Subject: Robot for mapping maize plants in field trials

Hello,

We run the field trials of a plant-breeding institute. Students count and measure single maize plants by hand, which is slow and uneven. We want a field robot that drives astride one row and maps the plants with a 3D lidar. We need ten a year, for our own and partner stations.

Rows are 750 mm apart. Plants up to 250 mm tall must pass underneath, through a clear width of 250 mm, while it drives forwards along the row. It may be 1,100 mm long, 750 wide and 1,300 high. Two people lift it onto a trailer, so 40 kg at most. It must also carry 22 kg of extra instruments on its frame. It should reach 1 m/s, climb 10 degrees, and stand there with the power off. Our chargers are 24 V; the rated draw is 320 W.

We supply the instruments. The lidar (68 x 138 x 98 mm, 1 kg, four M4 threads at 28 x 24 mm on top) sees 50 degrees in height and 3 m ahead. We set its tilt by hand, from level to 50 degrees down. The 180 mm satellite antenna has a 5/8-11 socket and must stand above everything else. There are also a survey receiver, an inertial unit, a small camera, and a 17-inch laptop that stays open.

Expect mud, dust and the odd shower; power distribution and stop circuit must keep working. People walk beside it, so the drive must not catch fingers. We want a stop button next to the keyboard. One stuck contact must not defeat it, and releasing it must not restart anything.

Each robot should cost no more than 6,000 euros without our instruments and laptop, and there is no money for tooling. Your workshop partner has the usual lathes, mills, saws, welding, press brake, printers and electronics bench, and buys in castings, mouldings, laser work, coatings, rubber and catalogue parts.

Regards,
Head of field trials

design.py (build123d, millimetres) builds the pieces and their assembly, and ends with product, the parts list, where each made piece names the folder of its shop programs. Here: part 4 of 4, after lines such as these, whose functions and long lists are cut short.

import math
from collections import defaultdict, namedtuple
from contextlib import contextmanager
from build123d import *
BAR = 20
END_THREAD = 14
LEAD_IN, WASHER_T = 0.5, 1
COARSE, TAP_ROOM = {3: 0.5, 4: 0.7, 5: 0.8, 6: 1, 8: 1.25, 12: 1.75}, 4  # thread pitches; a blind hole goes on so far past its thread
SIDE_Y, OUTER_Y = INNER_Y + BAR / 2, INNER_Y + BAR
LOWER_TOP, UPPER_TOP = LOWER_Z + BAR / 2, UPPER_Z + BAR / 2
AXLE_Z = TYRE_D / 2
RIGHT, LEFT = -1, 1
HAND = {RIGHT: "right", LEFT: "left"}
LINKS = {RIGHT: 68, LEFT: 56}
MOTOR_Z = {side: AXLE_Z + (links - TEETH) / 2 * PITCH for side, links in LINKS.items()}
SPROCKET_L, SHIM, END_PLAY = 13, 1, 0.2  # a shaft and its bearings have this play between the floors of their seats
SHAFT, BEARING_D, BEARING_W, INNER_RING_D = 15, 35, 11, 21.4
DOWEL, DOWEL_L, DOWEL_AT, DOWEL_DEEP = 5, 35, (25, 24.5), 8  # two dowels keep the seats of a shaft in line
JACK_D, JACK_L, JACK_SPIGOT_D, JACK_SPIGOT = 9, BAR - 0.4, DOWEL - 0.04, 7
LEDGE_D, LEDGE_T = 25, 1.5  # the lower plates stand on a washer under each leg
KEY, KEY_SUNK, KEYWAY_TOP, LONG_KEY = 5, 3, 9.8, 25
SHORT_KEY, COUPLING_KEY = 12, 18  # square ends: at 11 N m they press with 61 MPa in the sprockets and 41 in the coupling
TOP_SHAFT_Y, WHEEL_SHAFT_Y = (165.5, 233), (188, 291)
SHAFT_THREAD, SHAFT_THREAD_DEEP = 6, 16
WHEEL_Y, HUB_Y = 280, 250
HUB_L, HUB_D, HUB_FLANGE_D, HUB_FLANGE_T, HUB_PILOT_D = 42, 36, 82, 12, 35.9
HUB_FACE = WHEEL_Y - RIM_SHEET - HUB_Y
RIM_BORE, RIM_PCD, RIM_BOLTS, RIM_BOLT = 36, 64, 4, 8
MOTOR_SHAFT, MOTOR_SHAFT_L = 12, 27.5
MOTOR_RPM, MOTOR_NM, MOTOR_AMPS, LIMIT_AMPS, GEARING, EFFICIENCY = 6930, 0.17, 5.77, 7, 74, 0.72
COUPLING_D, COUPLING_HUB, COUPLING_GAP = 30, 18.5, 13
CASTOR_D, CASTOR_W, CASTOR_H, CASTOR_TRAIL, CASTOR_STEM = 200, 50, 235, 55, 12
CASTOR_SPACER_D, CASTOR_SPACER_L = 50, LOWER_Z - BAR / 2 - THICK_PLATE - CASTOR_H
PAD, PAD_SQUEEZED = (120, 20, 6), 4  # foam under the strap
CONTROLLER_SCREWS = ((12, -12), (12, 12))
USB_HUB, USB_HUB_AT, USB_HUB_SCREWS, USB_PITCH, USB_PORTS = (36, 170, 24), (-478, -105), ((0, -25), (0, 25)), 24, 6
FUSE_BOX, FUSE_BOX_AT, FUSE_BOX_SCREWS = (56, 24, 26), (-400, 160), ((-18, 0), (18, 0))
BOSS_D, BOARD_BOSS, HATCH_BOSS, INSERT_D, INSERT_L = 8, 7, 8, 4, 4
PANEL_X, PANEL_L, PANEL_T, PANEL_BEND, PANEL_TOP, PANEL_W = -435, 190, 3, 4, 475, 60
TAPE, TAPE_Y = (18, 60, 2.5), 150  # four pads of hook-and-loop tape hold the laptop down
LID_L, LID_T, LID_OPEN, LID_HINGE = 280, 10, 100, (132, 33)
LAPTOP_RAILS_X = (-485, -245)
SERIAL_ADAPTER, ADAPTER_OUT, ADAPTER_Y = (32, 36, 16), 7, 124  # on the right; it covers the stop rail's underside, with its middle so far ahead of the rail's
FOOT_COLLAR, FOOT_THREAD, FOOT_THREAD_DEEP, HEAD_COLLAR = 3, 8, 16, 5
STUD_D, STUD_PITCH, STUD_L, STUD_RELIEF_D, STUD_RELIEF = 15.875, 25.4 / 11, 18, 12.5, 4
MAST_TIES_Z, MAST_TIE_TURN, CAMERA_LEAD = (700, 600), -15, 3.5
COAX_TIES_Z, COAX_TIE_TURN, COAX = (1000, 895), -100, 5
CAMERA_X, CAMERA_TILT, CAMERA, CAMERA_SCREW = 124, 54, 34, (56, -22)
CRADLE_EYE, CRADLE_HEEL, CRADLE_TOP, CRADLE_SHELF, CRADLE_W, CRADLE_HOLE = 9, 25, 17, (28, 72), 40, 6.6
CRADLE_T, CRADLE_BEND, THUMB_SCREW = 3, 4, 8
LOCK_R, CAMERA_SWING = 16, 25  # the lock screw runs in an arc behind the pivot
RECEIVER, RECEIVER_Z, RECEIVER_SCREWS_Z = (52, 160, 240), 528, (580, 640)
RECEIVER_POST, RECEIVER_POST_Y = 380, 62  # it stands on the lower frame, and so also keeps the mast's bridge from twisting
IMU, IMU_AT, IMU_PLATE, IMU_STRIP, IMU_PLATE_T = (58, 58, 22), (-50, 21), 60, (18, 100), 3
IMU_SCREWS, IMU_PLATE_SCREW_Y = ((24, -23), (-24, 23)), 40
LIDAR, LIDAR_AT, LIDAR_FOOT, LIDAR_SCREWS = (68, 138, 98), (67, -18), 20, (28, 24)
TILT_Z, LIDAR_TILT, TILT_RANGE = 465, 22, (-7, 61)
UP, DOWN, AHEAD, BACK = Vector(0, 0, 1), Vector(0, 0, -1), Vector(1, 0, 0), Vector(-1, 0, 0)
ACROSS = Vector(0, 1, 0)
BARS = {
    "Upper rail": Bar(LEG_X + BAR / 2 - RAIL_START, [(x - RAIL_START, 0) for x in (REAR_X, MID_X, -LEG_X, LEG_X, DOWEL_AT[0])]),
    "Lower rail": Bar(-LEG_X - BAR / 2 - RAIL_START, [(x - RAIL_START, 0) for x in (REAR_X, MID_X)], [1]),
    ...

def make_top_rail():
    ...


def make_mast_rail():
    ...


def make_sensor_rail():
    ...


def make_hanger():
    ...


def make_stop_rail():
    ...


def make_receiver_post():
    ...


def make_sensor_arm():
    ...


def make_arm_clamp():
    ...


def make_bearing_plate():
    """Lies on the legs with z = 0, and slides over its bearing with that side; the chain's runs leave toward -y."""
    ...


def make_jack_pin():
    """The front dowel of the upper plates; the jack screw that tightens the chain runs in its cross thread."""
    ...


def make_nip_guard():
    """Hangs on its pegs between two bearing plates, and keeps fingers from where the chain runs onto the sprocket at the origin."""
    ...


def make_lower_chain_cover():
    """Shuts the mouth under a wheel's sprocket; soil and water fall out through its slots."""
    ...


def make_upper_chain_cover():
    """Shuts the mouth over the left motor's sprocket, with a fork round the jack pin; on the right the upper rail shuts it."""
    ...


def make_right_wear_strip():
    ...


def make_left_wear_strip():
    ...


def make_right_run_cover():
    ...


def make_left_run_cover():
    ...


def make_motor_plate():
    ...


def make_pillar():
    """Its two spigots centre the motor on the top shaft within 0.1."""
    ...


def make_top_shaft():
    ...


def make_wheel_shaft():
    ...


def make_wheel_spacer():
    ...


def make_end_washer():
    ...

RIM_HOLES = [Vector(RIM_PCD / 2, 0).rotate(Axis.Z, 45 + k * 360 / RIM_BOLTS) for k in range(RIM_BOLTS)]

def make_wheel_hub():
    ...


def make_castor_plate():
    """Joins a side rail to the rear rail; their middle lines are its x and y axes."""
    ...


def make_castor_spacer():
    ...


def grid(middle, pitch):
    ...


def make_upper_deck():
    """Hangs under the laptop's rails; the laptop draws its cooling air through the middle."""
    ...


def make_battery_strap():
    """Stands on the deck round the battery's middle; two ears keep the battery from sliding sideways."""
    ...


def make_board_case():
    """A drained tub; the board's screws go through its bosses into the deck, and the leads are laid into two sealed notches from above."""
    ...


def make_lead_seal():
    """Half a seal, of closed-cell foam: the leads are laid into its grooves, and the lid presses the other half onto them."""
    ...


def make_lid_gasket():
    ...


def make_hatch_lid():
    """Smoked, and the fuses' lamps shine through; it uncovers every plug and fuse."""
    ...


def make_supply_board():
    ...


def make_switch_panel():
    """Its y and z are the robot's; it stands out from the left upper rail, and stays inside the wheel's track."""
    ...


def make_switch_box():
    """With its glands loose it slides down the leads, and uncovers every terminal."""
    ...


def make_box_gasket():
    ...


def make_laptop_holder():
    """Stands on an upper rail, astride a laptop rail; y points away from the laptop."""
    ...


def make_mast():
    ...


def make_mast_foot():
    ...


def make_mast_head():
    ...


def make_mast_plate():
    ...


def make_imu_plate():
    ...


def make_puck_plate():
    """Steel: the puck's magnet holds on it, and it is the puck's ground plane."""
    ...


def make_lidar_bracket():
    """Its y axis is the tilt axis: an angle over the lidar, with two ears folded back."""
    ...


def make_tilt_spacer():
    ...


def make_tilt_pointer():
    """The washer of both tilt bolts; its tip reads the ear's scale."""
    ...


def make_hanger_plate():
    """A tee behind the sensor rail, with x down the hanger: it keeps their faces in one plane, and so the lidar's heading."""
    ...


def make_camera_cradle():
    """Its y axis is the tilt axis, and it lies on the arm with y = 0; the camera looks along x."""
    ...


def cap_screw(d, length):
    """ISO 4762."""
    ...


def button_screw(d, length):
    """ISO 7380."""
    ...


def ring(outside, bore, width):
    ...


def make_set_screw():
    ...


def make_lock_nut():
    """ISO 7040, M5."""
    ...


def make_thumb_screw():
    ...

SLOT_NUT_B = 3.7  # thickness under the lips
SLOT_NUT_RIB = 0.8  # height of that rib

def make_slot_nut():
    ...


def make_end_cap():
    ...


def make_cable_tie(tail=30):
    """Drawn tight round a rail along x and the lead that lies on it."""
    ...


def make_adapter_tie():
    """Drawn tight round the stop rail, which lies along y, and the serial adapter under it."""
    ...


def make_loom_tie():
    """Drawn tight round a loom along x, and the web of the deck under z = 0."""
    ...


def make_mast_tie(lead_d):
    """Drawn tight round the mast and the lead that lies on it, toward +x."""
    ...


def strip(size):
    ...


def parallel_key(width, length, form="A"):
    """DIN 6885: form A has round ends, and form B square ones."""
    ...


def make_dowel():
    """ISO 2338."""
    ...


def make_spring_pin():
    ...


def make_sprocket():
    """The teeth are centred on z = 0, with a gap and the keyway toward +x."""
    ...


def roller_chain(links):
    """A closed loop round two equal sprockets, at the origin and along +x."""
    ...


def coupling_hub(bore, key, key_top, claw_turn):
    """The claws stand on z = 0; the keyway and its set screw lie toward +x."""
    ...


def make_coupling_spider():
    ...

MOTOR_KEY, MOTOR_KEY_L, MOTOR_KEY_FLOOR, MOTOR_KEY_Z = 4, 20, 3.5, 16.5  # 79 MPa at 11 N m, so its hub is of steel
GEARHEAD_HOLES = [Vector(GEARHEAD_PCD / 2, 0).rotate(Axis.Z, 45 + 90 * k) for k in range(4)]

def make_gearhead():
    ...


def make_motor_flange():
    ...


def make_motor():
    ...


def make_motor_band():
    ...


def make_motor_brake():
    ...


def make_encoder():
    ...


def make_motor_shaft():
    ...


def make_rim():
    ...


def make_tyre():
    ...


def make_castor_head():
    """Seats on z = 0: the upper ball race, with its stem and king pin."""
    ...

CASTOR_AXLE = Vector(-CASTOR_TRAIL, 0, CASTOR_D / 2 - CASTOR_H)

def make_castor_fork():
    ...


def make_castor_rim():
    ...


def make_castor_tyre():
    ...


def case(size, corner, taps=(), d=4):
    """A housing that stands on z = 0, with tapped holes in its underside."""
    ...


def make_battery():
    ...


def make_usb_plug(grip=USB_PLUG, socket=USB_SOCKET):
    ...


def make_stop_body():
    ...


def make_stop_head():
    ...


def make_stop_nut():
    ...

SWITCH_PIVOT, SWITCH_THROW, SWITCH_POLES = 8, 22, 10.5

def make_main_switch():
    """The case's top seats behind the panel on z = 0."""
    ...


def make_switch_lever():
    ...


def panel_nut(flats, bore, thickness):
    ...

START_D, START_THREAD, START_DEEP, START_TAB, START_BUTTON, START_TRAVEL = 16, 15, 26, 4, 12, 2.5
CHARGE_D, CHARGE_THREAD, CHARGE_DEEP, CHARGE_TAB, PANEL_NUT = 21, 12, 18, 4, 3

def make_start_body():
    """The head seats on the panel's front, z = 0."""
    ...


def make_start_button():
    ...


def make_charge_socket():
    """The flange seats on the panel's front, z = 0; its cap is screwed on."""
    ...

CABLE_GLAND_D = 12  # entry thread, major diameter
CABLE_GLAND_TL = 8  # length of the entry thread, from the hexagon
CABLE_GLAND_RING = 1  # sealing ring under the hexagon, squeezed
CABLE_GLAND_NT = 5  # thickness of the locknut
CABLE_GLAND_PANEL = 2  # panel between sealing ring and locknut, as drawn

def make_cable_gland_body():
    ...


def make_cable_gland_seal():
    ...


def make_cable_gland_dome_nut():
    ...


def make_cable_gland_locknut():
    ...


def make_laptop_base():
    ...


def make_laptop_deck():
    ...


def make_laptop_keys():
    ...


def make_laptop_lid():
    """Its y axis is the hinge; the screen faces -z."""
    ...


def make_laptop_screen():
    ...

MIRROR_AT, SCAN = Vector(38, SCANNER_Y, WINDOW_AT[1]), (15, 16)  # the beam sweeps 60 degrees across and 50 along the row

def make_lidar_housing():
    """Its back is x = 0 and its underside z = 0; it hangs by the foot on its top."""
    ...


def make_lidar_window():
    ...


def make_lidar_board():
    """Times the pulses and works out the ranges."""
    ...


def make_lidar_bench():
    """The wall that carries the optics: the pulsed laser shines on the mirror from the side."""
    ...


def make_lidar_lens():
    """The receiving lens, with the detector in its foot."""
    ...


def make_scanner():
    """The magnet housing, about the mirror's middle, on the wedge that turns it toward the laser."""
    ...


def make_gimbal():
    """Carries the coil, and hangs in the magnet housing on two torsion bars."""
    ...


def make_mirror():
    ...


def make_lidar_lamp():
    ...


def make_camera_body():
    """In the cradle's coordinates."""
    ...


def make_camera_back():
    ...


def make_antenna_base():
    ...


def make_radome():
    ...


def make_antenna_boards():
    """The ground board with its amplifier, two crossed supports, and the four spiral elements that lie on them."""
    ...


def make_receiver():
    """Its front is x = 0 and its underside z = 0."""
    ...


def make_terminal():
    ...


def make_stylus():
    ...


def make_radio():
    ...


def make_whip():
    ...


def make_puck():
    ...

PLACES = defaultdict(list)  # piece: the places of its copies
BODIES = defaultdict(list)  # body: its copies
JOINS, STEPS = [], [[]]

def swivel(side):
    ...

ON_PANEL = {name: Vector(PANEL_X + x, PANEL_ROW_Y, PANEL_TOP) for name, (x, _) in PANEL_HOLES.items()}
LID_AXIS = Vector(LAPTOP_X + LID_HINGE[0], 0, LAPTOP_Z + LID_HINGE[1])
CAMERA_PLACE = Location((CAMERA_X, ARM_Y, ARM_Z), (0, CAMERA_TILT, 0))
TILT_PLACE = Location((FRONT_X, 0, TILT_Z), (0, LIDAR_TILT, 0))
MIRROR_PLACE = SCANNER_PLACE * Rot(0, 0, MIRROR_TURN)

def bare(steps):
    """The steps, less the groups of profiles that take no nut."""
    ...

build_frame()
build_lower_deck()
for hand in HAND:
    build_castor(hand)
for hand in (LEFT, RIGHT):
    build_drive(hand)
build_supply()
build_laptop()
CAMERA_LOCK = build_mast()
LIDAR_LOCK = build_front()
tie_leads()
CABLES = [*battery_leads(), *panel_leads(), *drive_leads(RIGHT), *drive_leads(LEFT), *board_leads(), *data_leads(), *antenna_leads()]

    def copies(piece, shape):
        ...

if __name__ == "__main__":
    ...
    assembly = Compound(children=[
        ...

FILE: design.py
        *copies("Supply board", make_supply_board()),  # Supply board
        *copies("Board case", make_board_case()),  # Board case
        *copies("Lead seal", make_lead_seal()),  # Lead seal
        *copies("Lid gasket", make_lid_gasket()),  # Lid gasket
        *copies("Hatch lid", make_hatch_lid()),  # Hatch lid
        *copies("Castor plate", make_castor_plate()),  # Castor plate
        *copies("Castor spacer", make_castor_spacer()),  # Castor spacer
        *copies("Castor head", make_castor_head()),  # Castor head
        *copies("Castor fork", make_castor_fork()),  # Castor fork
        *copies("Castor rim", make_castor_rim()),  # Castor rim
        *copies("Castor tyre", make_castor_tyre()),  # Castor tyre
        *copies("Bearing plate", make_bearing_plate()),  # Bearing plate
        *copies("Ledge washer", ring(LEDGE_D, 5.3, LEDGE_T)),  # Ledge washer
        *copies("Dowel", make_dowel()),  # Dowel
        *copies("Jack pin", make_jack_pin()),  # Jack pin
        *copies("Bearing outer ring", ring(BEARING_D, INNER_RING_D + 0.5, BEARING_W)),  # Bearing outer ring
        *copies("Bearing inner ring", ring(INNER_RING_D, SHAFT, BEARING_W)),  # Bearing inner ring
        *copies("Wheel shaft", make_wheel_shaft()),  # Wheel shaft
        *copies("Short key", parallel_key(KEY, SHORT_KEY, "B")),  # Short key
        *copies("Coupling key", parallel_key(KEY, COUPLING_KEY, "B")),  # Coupling key
        *copies("Sprocket", make_sprocket()),  # Sprocket
        *copies("Shim ring", ring(21, SHAFT + 0.1, SHIM)),  # Shim ring
        *copies("Top shaft", make_top_shaft()),  # Top shaft
        *copies("Left chain", roller_chain(LINKS[LEFT])),  # Left chain
        *copies("Nip guard", make_nip_guard()),  # Nip guard
        *copies("Lower chain cover", make_lower_chain_cover()),  # Lower chain cover
        *copies("Upper chain cover", make_upper_chain_cover()),  # Upper chain cover
        *copies("Right wear strip", make_right_wear_strip()),  # Right wear strip
        *copies("Left wear strip", make_left_wear_strip()),  # Left wear strip
        *copies("Right run cover", make_right_run_cover()),  # Right run cover
        *copies("Left run cover", make_left_run_cover()),  # Left run cover
        *copies("Coupling shaft hub", coupling_hub(SHAFT, KEY, KEYWAY_TOP, 90)),  # Coupling shaft hub
        *copies("Coupling spider", make_coupling_spider()),  # Coupling spider
        *copies("Pillar", make_pillar()),  # Pillar
        *copies("Gearhead", make_gearhead()),  # Gearhead
        *copies("Motor flange", make_motor_flange()),  # Motor flange
        *copies("Motor", make_motor()),  # Motor
        *copies("Motor band", make_motor_band()),  # Motor band
        *copies("Motor brake", make_motor_brake()),  # Motor brake
        *copies("Encoder", make_encoder()),  # Encoder
        *copies("Motor shaft", make_motor_shaft()),  # Motor shaft
        *copies("Motor plate", make_motor_plate()),  # Motor plate
        *copies("Motor key", parallel_key(MOTOR_KEY, MOTOR_KEY_L)),  # Motor key
        *copies("Coupling motor hub", coupling_hub(MOTOR_SHAFT, MOTOR_KEY, 7.8, 0)),  # Coupling motor hub
        *copies("Wheel spacer", make_wheel_spacer()),  # Wheel spacer
        *copies("Long key", parallel_key(KEY, LONG_KEY)),  # Long key
        *copies("Wheel hub", make_wheel_hub()),  # Wheel hub
        *copies("End washer", make_end_washer()),  # End washer
        *copies("Rim", make_rim()),  # Rim
        *copies("Tyre", make_tyre()),  # Tyre
        *copies("Right chain", roller_chain(LINKS[RIGHT])),  # Right chain
        *copies("Battery", make_battery()),  # Battery
        *copies("Battery strap", make_battery_strap()),  # Battery strap
        *copies("Foam pad", strip(PAD)),  # Foam pad
        *copies("Switch panel", make_switch_panel()),  # Switch panel
        *copies("Switch box", make_switch_box()),  # Switch box
        *copies("Box gasket", make_box_gasket()),  # Box gasket
        *copies("Gland body", make_cable_gland_body()),  # Gland body
        *copies("Gland seal", make_cable_gland_seal()),  # Gland seal
        *copies("Gland dome nut", make_cable_gland_dome_nut()),  # Gland dome nut
        *copies("Gland locknut", make_cable_gland_locknut()),  # Gland locknut
        *copies("Stop body", make_stop_body()),  # Stop body
        *copies("Stop head", make_stop_head()),  # Stop head
        *copies("Stop nut", make_stop_nut()),  # Stop nut
        *copies("Main switch", make_main_switch()),  # Main switch
        *copies("Switch lever", make_switch_lever()),  # Switch lever
        *copies("Switch nut", panel_nut(14, 12, 2.5)),  # Switch nut
        *copies("Start body", make_start_body()),  # Start body
        *copies("Start button", make_start_button()),  # Start button
        *copies("Start nut", panel_nut(18, START_D, PANEL_NUT)),  # Start nut
        *copies("Charge socket", make_charge_socket()),  # Charge socket
        *copies("Charge nut", panel_nut(27, CHARGE_D, PANEL_NUT)),  # Charge nut
        *copies("Upper deck", make_upper_deck()),  # Upper deck
        *copies("Top rail", make_top_rail()),  # Top rail
        *copies("Serial adapter", case(SERIAL_ADAPTER, 4)),  # Serial adapter
        *copies("Laptop holder", make_laptop_holder()),  # Laptop holder
        *copies("Tape pad", strip(TAPE)),  # Tape pad
        *copies("Laptop base", make_laptop_base()),  # Laptop base
        *copies("Laptop deck", make_laptop_deck()),  # Laptop deck
        *copies("Laptop keys", make_laptop_keys()),  # Laptop keys
        *copies("Laptop lid", make_laptop_lid()),  # Laptop lid
        *copies("Laptop screen", make_laptop_screen()),  # Laptop screen
        *copies("White USB plug", make_usb_plug()),  # White USB plug
        *copies("Stop rail", make_stop_rail()),  # Stop rail
        *copies("Mast rail", make_mast_rail()),  # Mast rail
        *copies("End cap", make_end_cap()),  # End cap
        *copies("IMU plate", make_imu_plate()),  # IMU plate
        *copies("Inertial unit", case(IMU, 4, [(x, -y) for x, y in IMU_SCREWS], 3)),  # Inertial unit
        *copies("Receiver", make_receiver()),  # Receiver
        *copies("Terminal", make_terminal()),  # Terminal
        *copies("Stylus", make_stylus()),  # Stylus
        *copies("Radio", make_radio()),  # Radio
        *copies("Whip", make_whip()),  # Whip
        *copies("Receiver post", make_receiver_post()),  # Receiver post
        *copies("Mast", make_mast()),  # Mast
        *copies("Mast foot", make_mast_foot()),  # Mast foot
        *copies("Spring pin", make_spring_pin()),  # Spring pin
        *copies("Mast head", make_mast_head()),  # Mast head
        *copies("Mast plate", make_mast_plate()),  # Mast plate
        *copies("Sensor arm", make_sensor_arm()),  # Sensor arm
        *copies("Arm clamp", make_arm_clamp()),  # Arm clamp
        *copies("Camera cradle", make_camera_cradle()),  # Camera cradle
        *copies("Camera body", make_camera_body()),  # Camera body
        *copies("Camera back", make_camera_back()),  # Camera back
        *copies("Antenna base", make_antenna_base()),  # Antenna base
        *copies("Antenna boards", make_antenna_boards()),  # Antenna boards
        *copies("Radome", make_radome()),  # Radome
        *copies("Puck plate", make_puck_plate()),  # Puck plate
        *copies("Puck antenna", make_puck()),  # Puck antenna
        *copies("Sensor rail", make_sensor_rail()),  # Sensor rail
        *copies("Hanger", make_hanger()),  # Hanger
        *copies("Hanger plate", make_hanger_plate()),  # Hanger plate
        *copies("Lidar lamp", make_lidar_lamp()),  # Lidar lamp
        *copies("Lidar housing", make_lidar_housing()),  # Lidar housing
        *copies("Lidar window", make_lidar_window()),  # Lidar window
        *copies("Lidar board", make_lidar_board()),  # Lidar board
        *copies("Lidar bench", make_lidar_bench()),  # Lidar bench
        *copies("Lidar lens", make_lidar_lens()),  # Lidar lens
        *copies("Scanner", make_scanner()),  # Scanner
        *copies("Gimbal", make_gimbal()),  # Gimbal
        *copies("Mirror", make_mirror()),  # Mirror
        *copies("Lidar bracket", make_lidar_bracket()),  # Lidar bracket
        *copies("Tilt spacer", make_tilt_spacer()),  # Tilt spacer
        *copies("Tilt pointer", make_tilt_pointer()),  # Tilt pointer
        *copies("Washer", ring(10, 5.3, WASHER_T)),  # Washer
        *copies("Small washer", ring(8.8, 5.3, WASHER_T)),  # Small washer
        *copies("Lock nut", make_lock_nut()),  # Lock nut
        *copies("Cable tie", make_cable_tie()),  # Cable tie
        *copies("Mast tie", make_mast_tie(CAMERA_LEAD)),  # Mast tie
        *copies("Coax tie", make_mast_tie(COAX)),  # Coax tie
        *copies("Loom tie", make_loom_tie()),  # Loom tie
        *copies("Adapter tie", make_adapter_tie()),  # Adapter tie
        *copies("Adapter lead tie", make_cable_tie(tail=6)),  # Adapter lead tie
        *copies("Cap screw M5x25", cap_screw(5, 25)),  # Cap screw M5x25
        *copies("Slot nut", make_slot_nut()),  # Slot nut
        *copies("Button screw M5x8", button_screw(5, 8)),  # Button screw M5x8
        *copies("Cap screw M5x20", cap_screw(5, 20)),  # Cap screw M5x20
        *copies("Button screw M3x12", button_screw(3, 12)),  # Button screw M3x12
        *copies("Button screw M4x8", button_screw(4, 8)),  # Button screw M4x8
        *copies("Button screw M3x8", button_screw(3, 8)),  # Button screw M3x8
        *copies("Button screw M5x6", button_screw(5, 6)),  # Button screw M5x6
        *copies("Cap screw M12x20", cap_screw(12, 20)),  # Cap screw M12x20
        *copies("Button screw M5x10", button_screw(5, 10)),  # Button screw M5x10
        *copies("Cap screw M5x16", cap_screw(5, 16)),  # Cap screw M5x16
        *copies("Set screw", make_set_screw()),  # Set screw
        *copies("Button screw M4x12", button_screw(4, 12)),  # Button screw M4x12
        *copies("Cap screw M5x80", cap_screw(5, 80)),  # Cap screw M5x80
        *copies("Cap screw M6x16", cap_screw(6, 16)),  # Cap screw M6x16
        *copies("Cap screw M8x16", cap_screw(8, 16)),  # Cap screw M8x16
        *copies("Cap screw M8x20", cap_screw(8, 20)),  # Cap screw M8x20
        *copies("Button screw M5x14", button_screw(5, 14)),  # Button screw M5x14
        *copies("Button screw M5x20", button_screw(5, 20)),  # Button screw M5x20
        *copies("Cap screw M5x40", cap_screw(5, 40)),  # Cap screw M5x40
        *copies("Thumb screw", make_thumb_screw()),  # Thumb screw
    ])

    def thread(d, start, end, male=False, pitch=None):
        return {"male": male, "d": d, "pitch": pitch or COARSE[d], "from": start, "to": end}

    def taps(d, places, z0, z1):
        return [thread(d, [x, y, z0], [x, y, z1]) for x, y, *_ in places]

    def made(name, material, finish, *threads):
        return {name: {"folder": name.lower().replace(" ", "_"), "material": material, "finish": finish, **({"threads": threads} if threads else {})}}

    def bought(name, sold_as, material, finish, grams, *threads):
        return {name: {"bought": sold_as, "material": material, "finish": finish, "grams": grams, **({"threads": threads} if threads else {})}}

    def end_threads(bar):
        return [thread(5, [0, 0, end * bar.length], [0, 0, abs(end * bar.length - END_THREAD)]) for end in bar.tapped]

    def hinge(name, on, at, axis, **more):
        return {"name": name, "type": "hinge", "on": on, "moves": name, "at": at, "axis": axis, **more}

    def button(name, at, travel, holds_by):
        return {"name": name, "type": "slide", "on": "frame", "moves": name, "at": at, "axis": DOWN, "range": [0, travel], "holds_by": holds_by}

    def on_body(body, piece):
        return next(name for name in BODIES[body] if name.rpartition("-")[0] == piece)

    BARS_6061, SHEETS, CLEAR, BLACK = "aluminium 6061-T6", "aluminium 5052-H32", "anodised aluminium", "black paint"
    WHEEL = "pneumatic wheel 3.00-4, 260 x 85, two-part rim with its own 4 x M6 clamp bolts, for a flanged hub, 4 x M8, 150 kg"
    CASTOR = "swivel castor 200 x 50, pneumatic, stem M12 x 20, 75 kg"
    GEAR_MOTOR = "DC gear motor 24 V 150 W, planetary gearbox 74:1, 94 rpm, 9 N m, with spring-applied brake 24 V 6 W 0.1 N m and 500-line encoder"
    COUPLING = "claw coupling size 14, 30 x 50, steel hub bored 12 and aluminium hub bored 15, keyed, 12.5 N m, 25 peak"
    STOP = "emergency stop button 22 mm, 40 mm head, twist release, 2 NC 24 V 3 A, IP65, for a 3 mm panel"
    SWITCH = "sealed battery toggle switch M12, on-off, DPST, 30 A 24 V DC"
    GLAND = "cable gland M12 x 1.5, cable 3.5 to 7 mm, nylon, IP68"
    START = "sealed push button 16 mm, momentary, 1 NO 24 V 3 A, for a 3 mm panel"
    CHARGE = "sealed panel socket M21 for the charger, 2 keyed poles, 30 A, IP68, with screw cap"
    COMPUTER = "laptop 17 inch, with its own battery"
    SURVEY = "RTK GNSS receiver 12 V 6 W, with clip-on terminal, UHF radio modem and whip"
    DISC = "dual-frequency GNSS antenna 180 mm, 5/8-11 socket, TNC"
    SCANNER = "3D lidar FX6, 59 x 29 points, 16 Hz, 12 V 6 W, USB"
    VISION = "USB colour camera 5 V 2 W, with lens, 1/4-20 socket"
    RATED_NM, PEAK_NM = (round(MOTOR_NM * GEARING * EFFICIENCY * amps / MOTOR_AMPS, 1) for amps in (MOTOR_AMPS, LIMIT_AMPS))
    PAYLOAD = 22  # the base is rated for 58 kg all up
    ROW, SWEEPS, SWING = 1200, 6, 250
    SCREWS = {"Cap": "ISO4762", "Button": "ISO7380"}

    product = {
        "name": "Field robot for mapping maize plants with a 3D lidar",
        "yearly": 10,
        "pieces": {
            **{name: made(name, "aluminium 6063-T6", "black " + CLEAR if name == "Receiver post" else CLEAR, *end_threads(bar))[name] for name, bar in BARS.items()},
            **made("Bearing plate", BARS_6061, CLEAR),
            **made("Jack pin", "steel C45", "zinc steel", thread(5, [JACK_D / 2, 0, 0], [-JACK_D / 2, 0, 0])),
            **made("Nip guard", "PA12", "black plastic"),
            **made("Lower chain cover", "PA12", "black plastic"),
            **made("Upper chain cover", "PA12", "black plastic"),
            **made("Right wear strip", "HDPE", "#c8cace plastic"),
            **made("Left wear strip", "HDPE", "#c8cace plastic"),
            **made("Right run cover", SHEETS, CLEAR),
            **made("Left run cover", SHEETS, CLEAR),
            **made("Motor plate", BARS_6061, CLEAR),
            **made("Pillar", BARS_6061, CLEAR),
            **made("Top shaft", "steel C45", "zinc steel"),
            **made("Wheel shaft", "steel C45", "zinc steel", *taps(SHAFT_THREAD, [(0, 0)], WHEEL_SHAFT_Y[1], WHEEL_SHAFT_Y[1] - SHAFT_THREAD_DEEP)),
            **made("Wheel spacer", "stainless steel 303", "stainless steel"),
            **made("End washer", "stainless steel 303", "stainless steel"),
            **made("Wheel hub", BARS_6061, CLEAR, *taps(RIM_BOLT, RIM_HOLES, HUB_FACE, HUB_FACE - HUB_FLANGE_T)),
            **made("Castor plate", SHEETS, CLEAR),
            **made("Castor spacer", BARS_6061, CLEAR, *taps(CASTOR_STEM, [(0, 0)], 0, CASTOR_SPACER_L)),
            **made("Lower deck", SHEETS, BLACK),
            **made("Upper deck", SHEETS, "#8c2f35 paint"),
            **made("Battery strap", SHEETS, BLACK),
            **made("Board case", "PA12", BLACK),
            **made("Lead seal", "foam", "black rubber"),
            **made("Lid gasket", "foam", "black rubber"),
            **made("Hatch lid", "acrylic", "#23262a clear"),
            **made("Supply board", "FR4", "green"),
            **made("Switch panel", SHEETS, CLEAR),
            **made("Switch box", "PA12", BLACK),
            **made("Box gasket", "foam", "black rubber"),
            **made("Laptop holder", "PA12", "black plastic"),
            **made("Mast", BARS_6061, BLACK),
            **made("Mast foot", BARS_6061, CLEAR, *taps(FOOT_THREAD, [(0, 0)], FOOT_COLLAR, FOOT_COLLAR - FOOT_THREAD_DEEP)),
            **made("Mast head", BARS_6061, CLEAR, thread(STUD_D, [0, 0, HEAD_COLLAR + STUD_RELIEF], [0, 0, HEAD_COLLAR + STUD_L], True, STUD_PITCH)),
            **made("Mast plate", BARS_6061, CLEAR),
            **made("IMU plate", SHEETS, CLEAR),
            **made("Puck plate", "mild steel S235", "zinc steel"),
            **made("Hanger plate", SHEETS, CLEAR),
            **made("Lidar bracket", SHEETS, "#45454d anodised"),
            **made("Tilt pointer", "stainless steel 304", "stainless steel"),
            **made("Tilt spacer", BARS_6061, CLEAR),
            **made("Camera cradle", SHEETS, CLEAR),

            **{name: {"bought": f"{SCREWS[name.split()[0]]} {name.split()[-1]}", "finish": "stainless steel"} for name in PLACES if name.split()[0] in SCREWS},
            "Set screw": {"bought": "ISO4026 M4x5"},
            "Dowel": {"bought": f"ISO2338 {DOWEL}x{DOWEL_L}"},
            "Washer": {"bought": "ISO7089 M5", "finish": "stainless steel"},
            "Lock nut": {"bought": "ISO7040 M5", "finish": "stainless steel"},
            "Clinch nut M3": {"bought": "CLINCH M3"},
            "Clinch nut M5": {"bought": "CLINCH M5"},
            "Insert": {"bought": f"INSERT M3x{INSERT_L}"},
            "Bearing outer ring": {"bought": "BEARING 6202"},
            "Bearing inner ring": {"bought": "BEARING 6202"},
            **bought("Slot nut", "T-slot nut for profile, slot 5, M5, drop-in with ball, steel", "mild steel", "zinc steel", 2.2, *taps(5, [(0, 0)], SLOT_NUT_RIB, -SLOT_NUT_B)),
            **bought("Angle bracket", "die-cast angle bracket 28 x 28 for profile 20", "aluminium A380", "#aeb4ba paint", 12),
            **bought("End cap", "end cap for profile 20 x 20", "PA6-GF30", "black plastic", 1.5),
            **bought("Cable tie", "cable tie 4.8 x 120", "PA6", "black plastic", 1),
            **bought("Mast tie", "cable tie 4.8 x 120", "PA6", "black plastic", 1),
            **bought("Coax tie", "cable tie 4.8 x 120", "PA6", "black plastic", 1),
            **bought("Loom tie", "cable tie 4.8 x 120", "PA6", "black plastic", 1),
            **bought("Adapter tie", "cable tie 4.8 x 200", "PA6", "white plastic", 1.3),
            **bought("Adapter lead tie", "cable tie 4.8 x 120", "PA6", "black plastic", 1),
            **bought("Small washer", "washer ISO 7092 for M5, 5.3 x 9 h14 x 1", "stainless steel 304", "stainless steel", 0.3),
            **bought("Ledge washer", "penny washer M5, 25 x 1.5, zinc steel", "mild steel", "zinc steel", 5.5),
            **bought("Foam pad", "self-adhesive EPDM foam strip 20 x 6, 120 long", "foam", "black rubber", 2),
            **bought("Tape pad", "self-adhesive hook-and-loop tape, both halves, 18 x 60", "PA6", "black plastic", 1.5),
            **bought("Short key", "parallel key DIN6885 B 5 x 5 x 12, steel C45", "steel C45", "bright steel", 2.3),
            **bought("Coupling key", "parallel key DIN6885 B 5 x 5 x 18, steel C45", "steel C45", "bright steel", 3.5),
            **bought("Long key", "parallel key DIN6885 A 5 x 5 x 25, steel C45", "steel C45", "bright steel", 4.7),
            **bought("Motor key", "parallel key DIN6885 A 4 x 4 x 20, steel C45", "steel C45", "bright steel", 2.4),
            **bought("Shim ring", "shim ring 15 x 21 x 1, DIN 988, hardened", "steel", "steel", 1.3),
            **bought("Spring pin", "slotted spring pin ISO 8752 4 x 24, heavy duty, 11.24 kN", "spring steel", "oiled spring steel", 1.411),
            **bought("Thumb screw", "camera screw 1/4-20 x 8 with knob", "steel", "black plastic", 12, thread(6.35, [0, 0, 0], [0, 0, -THUMB_SCREW], True, 1.27)),
            **bought("Sprocket", "sprocket 06B-1, 13 teeth, short hub, bore 15, keyway 5", "steel C45", "steel", 63),
            **bought("Right chain", "roller chain 06B-1 of 68 links, with connecting link", "steel", "blackened steel", 265),
            **bought("Left chain", "roller chain 06B-1 of 56 links, with connecting link", "steel", "blackened steel", 218),
            **bought("Coupling shaft hub", COUPLING, "aluminium", "aluminium", 28, thread(4, [COUPLING_D / 2, 0, -COUPLING_HUB / 2], [KEYWAY_TOP, 0, -COUPLING_HUB / 2])),
            **bought("Coupling motor hub", COUPLING, "steel", "steel", 93, thread(4, [COUPLING_D / 2, 0, -COUPLING_HUB / 2], [7.8, 0, -COUPLING_HUB / 2])),
            **bought("Coupling spider", COUPLING, "TPU", "red plastic", 6),
            **bought("Gearhead", GEAR_MOTOR, "steel", "blackened steel", 420, *taps(4, GEARHEAD_HOLES, 0, -10)),
            **bought("Motor flange", GEAR_MOTOR, "aluminium", "aluminium", 20),
            **bought("Motor", GEAR_MOTOR, "steel", "black paint", 480),
            **bought("Motor band", GEAR_MOTOR, "aluminium", "aluminium", 1),
            **bought("Motor brake", GEAR_MOTOR, "steel", "black paint", 50),
            **bought("Encoder", GEAR_MOTOR, "PBT-GF30", "#2a2a2e plastic", 20),
            **bought("Motor shaft", GEAR_MOTOR, "steel", "steel", 40),
            **bought("Rim", WHEEL, "mild steel S235", "zinc steel", 610),
            **bought("Tyre", WHEEL, "rubber", "black rubber", 1080),
            **bought("Castor head", CASTOR, "steel", "zinc steel", 200, thread(CASTOR_STEM, [0, 0, 0], [0, 0, 20], True)),
            **bought("Castor fork", CASTOR, "steel", "zinc steel", 720),
            **bought("Castor rim", CASTOR, "steel", "zinc steel", 380),
            **bought("Castor tyre", CASTOR, "rubber", "black rubber", 420),
            **bought("Battery", "sealed lead battery 12 V 7.2 Ah", "ABS", "black plastic", 2450),
            **bought("Motor controller", "DC servo controller 24 V, 10 A rated, 30 A peak, encoder and enable inputs, brake output, USB", "aluminium", "#1f2a28 paint", 210, *taps(4, CONTROLLER_SCREWS, 0, 8)),
            **bought("USB hub", "USB hub, type B upstream and 5 type A ports, 5 V 2 A", "ABS", "black plastic", 150, *taps(4, USB_HUB_SCREWS, 0, 8)),
            **bought("USB plug", "USB A plug, moulded on its lead", "PVC", "#3a3a3e plastic", 6),
            **bought("White USB plug", "USB A plug, moulded on its white lead", "PVC", "white plastic", 6),
            **bought("USB B plug", "USB B plug, moulded on its white A-to-B lead", "PVC", "white plastic", 7),
            **bought("Main fuse", "blade fuse 25 A 32 V in a sealed holder, IP67, with gasketed cap and lead seals", "PA6", "black plastic", 40, *taps(4, FUSE_BOX_SCREWS, 0, 8)),
            **bought("Serial adapter", "USB to RS-232 adapter, 5 V", "PVC", "#3556b0 plastic", 25),
            **bought("Stop body", STOP, "PA6", "black plastic", 30, thread(22, [0, 0, -13], [0, 0, -0.5], True, 1.5)),
            **bought("Stop head", STOP, "PA6", "red plastic", 14),
            **bought("Stop nut", STOP, "PA6", "grey plastic", 4, thread(22, [0, 0, 0], [0, 0, 6], False, 1.5)),
            **bought("Main switch", SWITCH, "bakelite", "black plastic", 25, thread(12, [0, 0, 0.5], [0, 0, 12], True, 1)),
            **bought("Switch lever", SWITCH, "brass", "chrome", 5),
            **bought("Switch nut", SWITCH, "brass", "chrome", 1, thread(12, [0, 0, 0], [0, 0, 2.5], False, 1)),
            **bought("Start body", START, "stainless steel 304", "stainless steel", 13.7, thread(START_D, [0, 0, 0], [0, 0, -START_THREAD], True, 1)),
            **bought("Start button", START, "stainless steel 304", "stainless steel", 2.3),
            **bought("Start nut", START, "brass", "nickel", 2.4, thread(START_D, [0, 0, 0], [0, 0, PANEL_NUT], False, 1)),
            **bought("Charge socket", CHARGE, "PA6", "black plastic", 22, thread(CHARGE_D, [0, 0, 0], [0, 0, -CHARGE_THREAD], True, 1)),
            **bought("Charge nut", CHARGE, "PA6", "black plastic", 1, thread(CHARGE_D, [0, 0, 0], [0, 0, PANEL_NUT], False, 1)),
            **bought("Gland body", GLAND, "PA6", "black plastic", 2.0, thread(CABLE_GLAND_D, [0, 0, CABLE_GLAND_RING], [0, 0, CABLE_GLAND_RING - CABLE_GLAND_TL], True, 1.5)),
            **bought("Gland seal", GLAND, "rubber", "black rubber", 0.6),
            **bought("Gland dome nut", GLAND, "PA6", "black plastic", 1.3),

            **bought("Gland locknut", GLAND, "PA6", "black plastic", 1.0, thread(CABLE_GLAND_D, [0, 0, -CABLE_GLAND_PANEL], [0, 0, -CABLE_GLAND_PANEL - CABLE_GLAND_NT], False, 1.5)),
            **bought("Laptop base", COMPUTER, "PC-ABS", "black plastic", 2000),
            **bought("Laptop deck", COMPUTER, "PC-ABS", "#d9d9e2 plastic", 150),
            **bought("Laptop keys", COMPUTER, "ABS", "#b4b2c0 plastic", 130),
            **bought("Laptop lid", COMPUTER, "PC-ABS", "#2c3236 plastic", 400),
            **bought("Laptop screen", COMPUTER, "glass", "#101418 plastic", 520),
            **bought("Receiver", SURVEY, "magnesium", "#eceeea paint", 1200, *[thread(5, [0, RECEIVER_POST_Y, z - RECEIVER_Z], [-END_THREAD, RECEIVER_POST_Y, z - RECEIVER_Z]) for z in RECEIVER_SCREWS_Z]),
            **bought("Terminal", SURVEY, "PC-ABS", "#b9dba8 plastic", 480),
            **bought("Stylus", SURVEY, "ABS", "#c8783c plastic", 3),
            **bought("Radio", SURVEY, "PC-ABS", "#aad696 plastic", 400),
            **bought("Whip", SURVEY, "rubber", "black rubber", 60),
            **bought("Antenna base", DISC, "ASA", "#d5e2d0 plastic", 250, thread(STUD_D, [0, 0, 0], [0, 0, STUD_L + 4], False, STUD_PITCH)),
            **bought("Antenna boards", DISC, "FR4", "green plastic", 110),
            **bought("Radome", DISC, "ASA", "white plastic", 80),
            **bought("Inertial unit", "inertial unit with GPS input, USB, 5 V 0.6 W", "aluminium", "#e8622c paint", 68, *taps(3, [(x, -y) for x, y in IMU_SCREWS], 0, 8)),
            **bought("Puck antenna", "GPS patch antenna with magnet foot", "ABS", "#3a3a44 plastic", 50),
            **bought("Lidar housing", SCANNER, "aluminium", "#26262b paint", 720, *taps(4, grid((LIDAR[0] / 2, 0), LIDAR_SCREWS), LIDAR[2] + LIDAR_FOOT, LIDAR[2] + LIDAR_FOOT - 10)),
            **bought("Lidar window", SCANNER, "glass", "#3d4680 plastic", 26),
            **bought("Lidar lamp", SCANNER, "brass", "chrome", 0.5),
            **bought("Lidar board", SCANNER, "FR4", "green plastic", 45),
            **bought("Lidar bench", SCANNER, "aluminium", "aluminium", 130),
            **bought("Lidar lens", SCANNER, "glass", "#30343c plastic", 50),
            **bought("Scanner", SCANNER, "PA6", "black plastic", 15),
            **bought("Gimbal", SCANNER, "glass", "copper", 0.15),
            **bought("Mirror", SCANNER, "glass", "chrome", 0.06),
            **bought("Camera body", VISION, "aluminium", "black paint", 70, thread(6.35, [*CAMERA_SCREW, CRADLE_TOP], [*CAMERA_SCREW, CRADLE_TOP + 7], False, 1.27)),
            **bought("Camera back", VISION, "aluminium", "aluminium", 35),
        },
        "bodies": BODIES,
        "joins": JOINS,
        "joints": [
            *[joint for side, hand in HAND.items() for joint in (
                hinge(f"{hand} wheel", "frame", [0, side * WHEEL_Y, AXLE_Z], ACROSS),
                hinge(f"{hand} motor", "frame", [0, side * SIDE_Y, MOTOR_Z[side]], ACROSS),
                hinge(f"{hand} castor", "frame", swivel(side), UP),
                hinge(f"{hand} castor wheel", f"{hand} castor", swivel(side) + CASTOR_AXLE, ACROSS))],
            hinge("lidar", "frame", TILT_PLACE.position, ACROSS, range=[end - LIDAR_TILT for end in TILT_RANGE], holds_by=["Lidar bracket-1", "Tilt spacer-1"]),
            # The lidar's own coil swings its mirror on torsion bars, which bring it back to the middle
            hinge("scan across", "lidar", MIRROR_PLACE.position, Plane(MIRROR_PLACE).z_dir, range=[-SCAN[0], SCAN[0]], holds_by="load"),
            hinge("scan along", "scan across", MIRROR_PLACE.position, Plane(MIRROR_PLACE).y_dir, range=[-SCAN[1], SCAN[1]], holds_by="load"),
            hinge("camera", "frame", CAMERA_PLACE.position, ACROSS, range=[-CAMERA_SWING, CAMERA_SWING], holds_by=["Camera cradle-1", "Sensor arm-1"]),
            hinge("lid", "frame", LID_AXIS, ACROSS, range=[-LID_OPEN, 0], holds_by=["Laptop lid-1", "Laptop deck-1"]),
            hinge("switch lever", "frame", ON_PANEL["switch"] + UP * (SWITCH_PIVOT - PANEL_T), ACROSS, range=[0, SWITCH_THROW], holds_by=["Switch lever-1", "Main switch-1"]),
            button("stop head", ON_PANEL["stop"], 5, ["Stop head-1", "Stop body-1"]),
            button("start button", ON_PANEL["start"], START_TRAVEL, ["Start button-1", "Start body-1"]),
        ],
        "stops": [*[{"joint": "lidar", "at": end - LIDAR_TILT, "between": ["Lidar bracket-1", LIDAR_LOCK]} for end in TILT_RANGE],
                  *[{"joint": "camera", "at": way * CAMERA_SWING, "between": ["Camera cradle-1", CAMERA_LOCK]} for way in (-1, 1)]],
        "couples": [{"follows": f"{hand} motor", "drive": f"{hand} wheel", "between": [on_body(f"{hand} motor", "Sprocket"), on_body(f"{hand} wheel", "Sprocket")],
                     "belt": f"{hand.title()} chain-1"} for hand in HAND.values()],
        "drives": [{"joint": f"{hand} wheel", "by": [on_body(f"{hand} motor", "Motor shaft").replace("Motor shaft", "Gearhead"), on_body(f"{hand} motor", "Motor shaft")],
                    "rated": RATED_NM, "peak": PEAK_NM, "speed": round(MOTOR_RPM / GEARING * 6), "brake": True} for hand in HAND.values()],
        "rolls": {"along": AHEAD, "wheels": [[body, on_body(body, tyre)] for hand in HAND.values() for body, tyre in ((f"{hand} wheel", "Tyre"), (f"{hand} castor wheel", "Castor tyre"))]},
        "tools": [{"on": "Top rail-2", "at": [LAPTOP_RAILS_X[1], 0, UPPER_TOP + BAR], "payload_kg": PAYLOAD}],
        "carries": [{"on": ["Upper rail-1", "Upper rail-2"], "newtons": 10 * PAYLOAD}],
        # 24 V, 25 A: two 12 V batteries in series, main fuse 25 A, main switch, leads of 4 mm2 with insulated receptacles, supply board J1.
        #   The charge socket lies between fuse and switch, so the robot is charged while it is off.
        # 24 V, 3 A: a fuse of 3 A feeds the stop circuit and both converters, which bear 36 V.
        # Stop circuit: the coils of K1 (30 A) and K2 get their plus through the main switch's second pole, the stop button's first contact, and the
        #   start button or K2's own contact. They return through the stop button's second contact and Q1, which conducts while the drive rail
        #   stands between 18 and 30 V. Either contact, the main switch or Q1 alone drops both relays, and only the start button brings them back.
        # 24 V run rail, 0.5 A: K2's other contact. By J8 and J9 it is each controller's enable, which the laptop reads by USB, and the supply of
        #   its brake output (0.25 A). Without it springs apply both brakes: 114 to 158 N at the tyres, which holds 58 kg on 10 degrees (99 N).
        # 24 V drive rail, 14 A: K1. It is precharged through 10 ohm and a resettable fuse of 0.35 A, only while the start button is held.
        #   A diode leads braking current past K1 to the batteries. If they are cut off, a suppressor holds the rail under 36 V for the 30 ms
        #   that the relays take to drop (2.7 J at 89 W).
        #   Each motor: fuse 15 A, J3 or J4, leads of 2.5 mm2, its controller, leads of 2.5 mm2. Each encoder: its controller's 5 V input, by a screened lead.
        #   The controllers take their speeds by USB and follow them, or stop when they cease, at 1.5 m/s2; they never short the motors.
        #   Their limit is 7 A driving (169 N at the tyres) and 3.5 A braking (163 N with the gears' losses); the castors lift at 186 N.
        # 12 V, 2 A: converter U1. Lidar 0.5 A on J5 and receiver with radio 0.5 A on J6, each behind a fuse of 1 A.
        # 5 V, 2 A: converter U2. Comparator U3, which drives Q1. USB hub on J7 behind a fuse of 2 A; the hub feeds and reads the camera, the inertial unit and the receiver's serial adapter.
        # The laptop runs on its own battery: one USB lead goes to the hub, and one to the lidar alone.
        # Coaxial leads: disc antenna to the receiver, whip to the radio, puck to the inertial unit. There are no fans.
        "cables": CABLES,
        "order": bare(STEPS[0]),
        "show": [
            {"move": {"lidar": 20, "camera": 15}, "seconds": 0.8},
            *[{"move": {"roll": ROW * (k + 1) / SWEEPS, "scan across": SCAN[0] * (-1) ** k, "scan along": SCAN[1] * (-1) ** (k // 2)}, "seconds": 0.55, "steady": True} for k in range(SWEEPS)],
            {"move": {"roll": ROW - SWING, "right castor": 180, "left castor": -180, "scan across": 0, "scan along": 0}, "seconds": 1},
            {"move": {"roll": ROW, "right castor": 0, "left castor": 0}, "seconds": 1},
        ],
        "spec": {"grams": 36000, "size": [945, 645, 1130], "volts": 24, "watts": 320},
    }
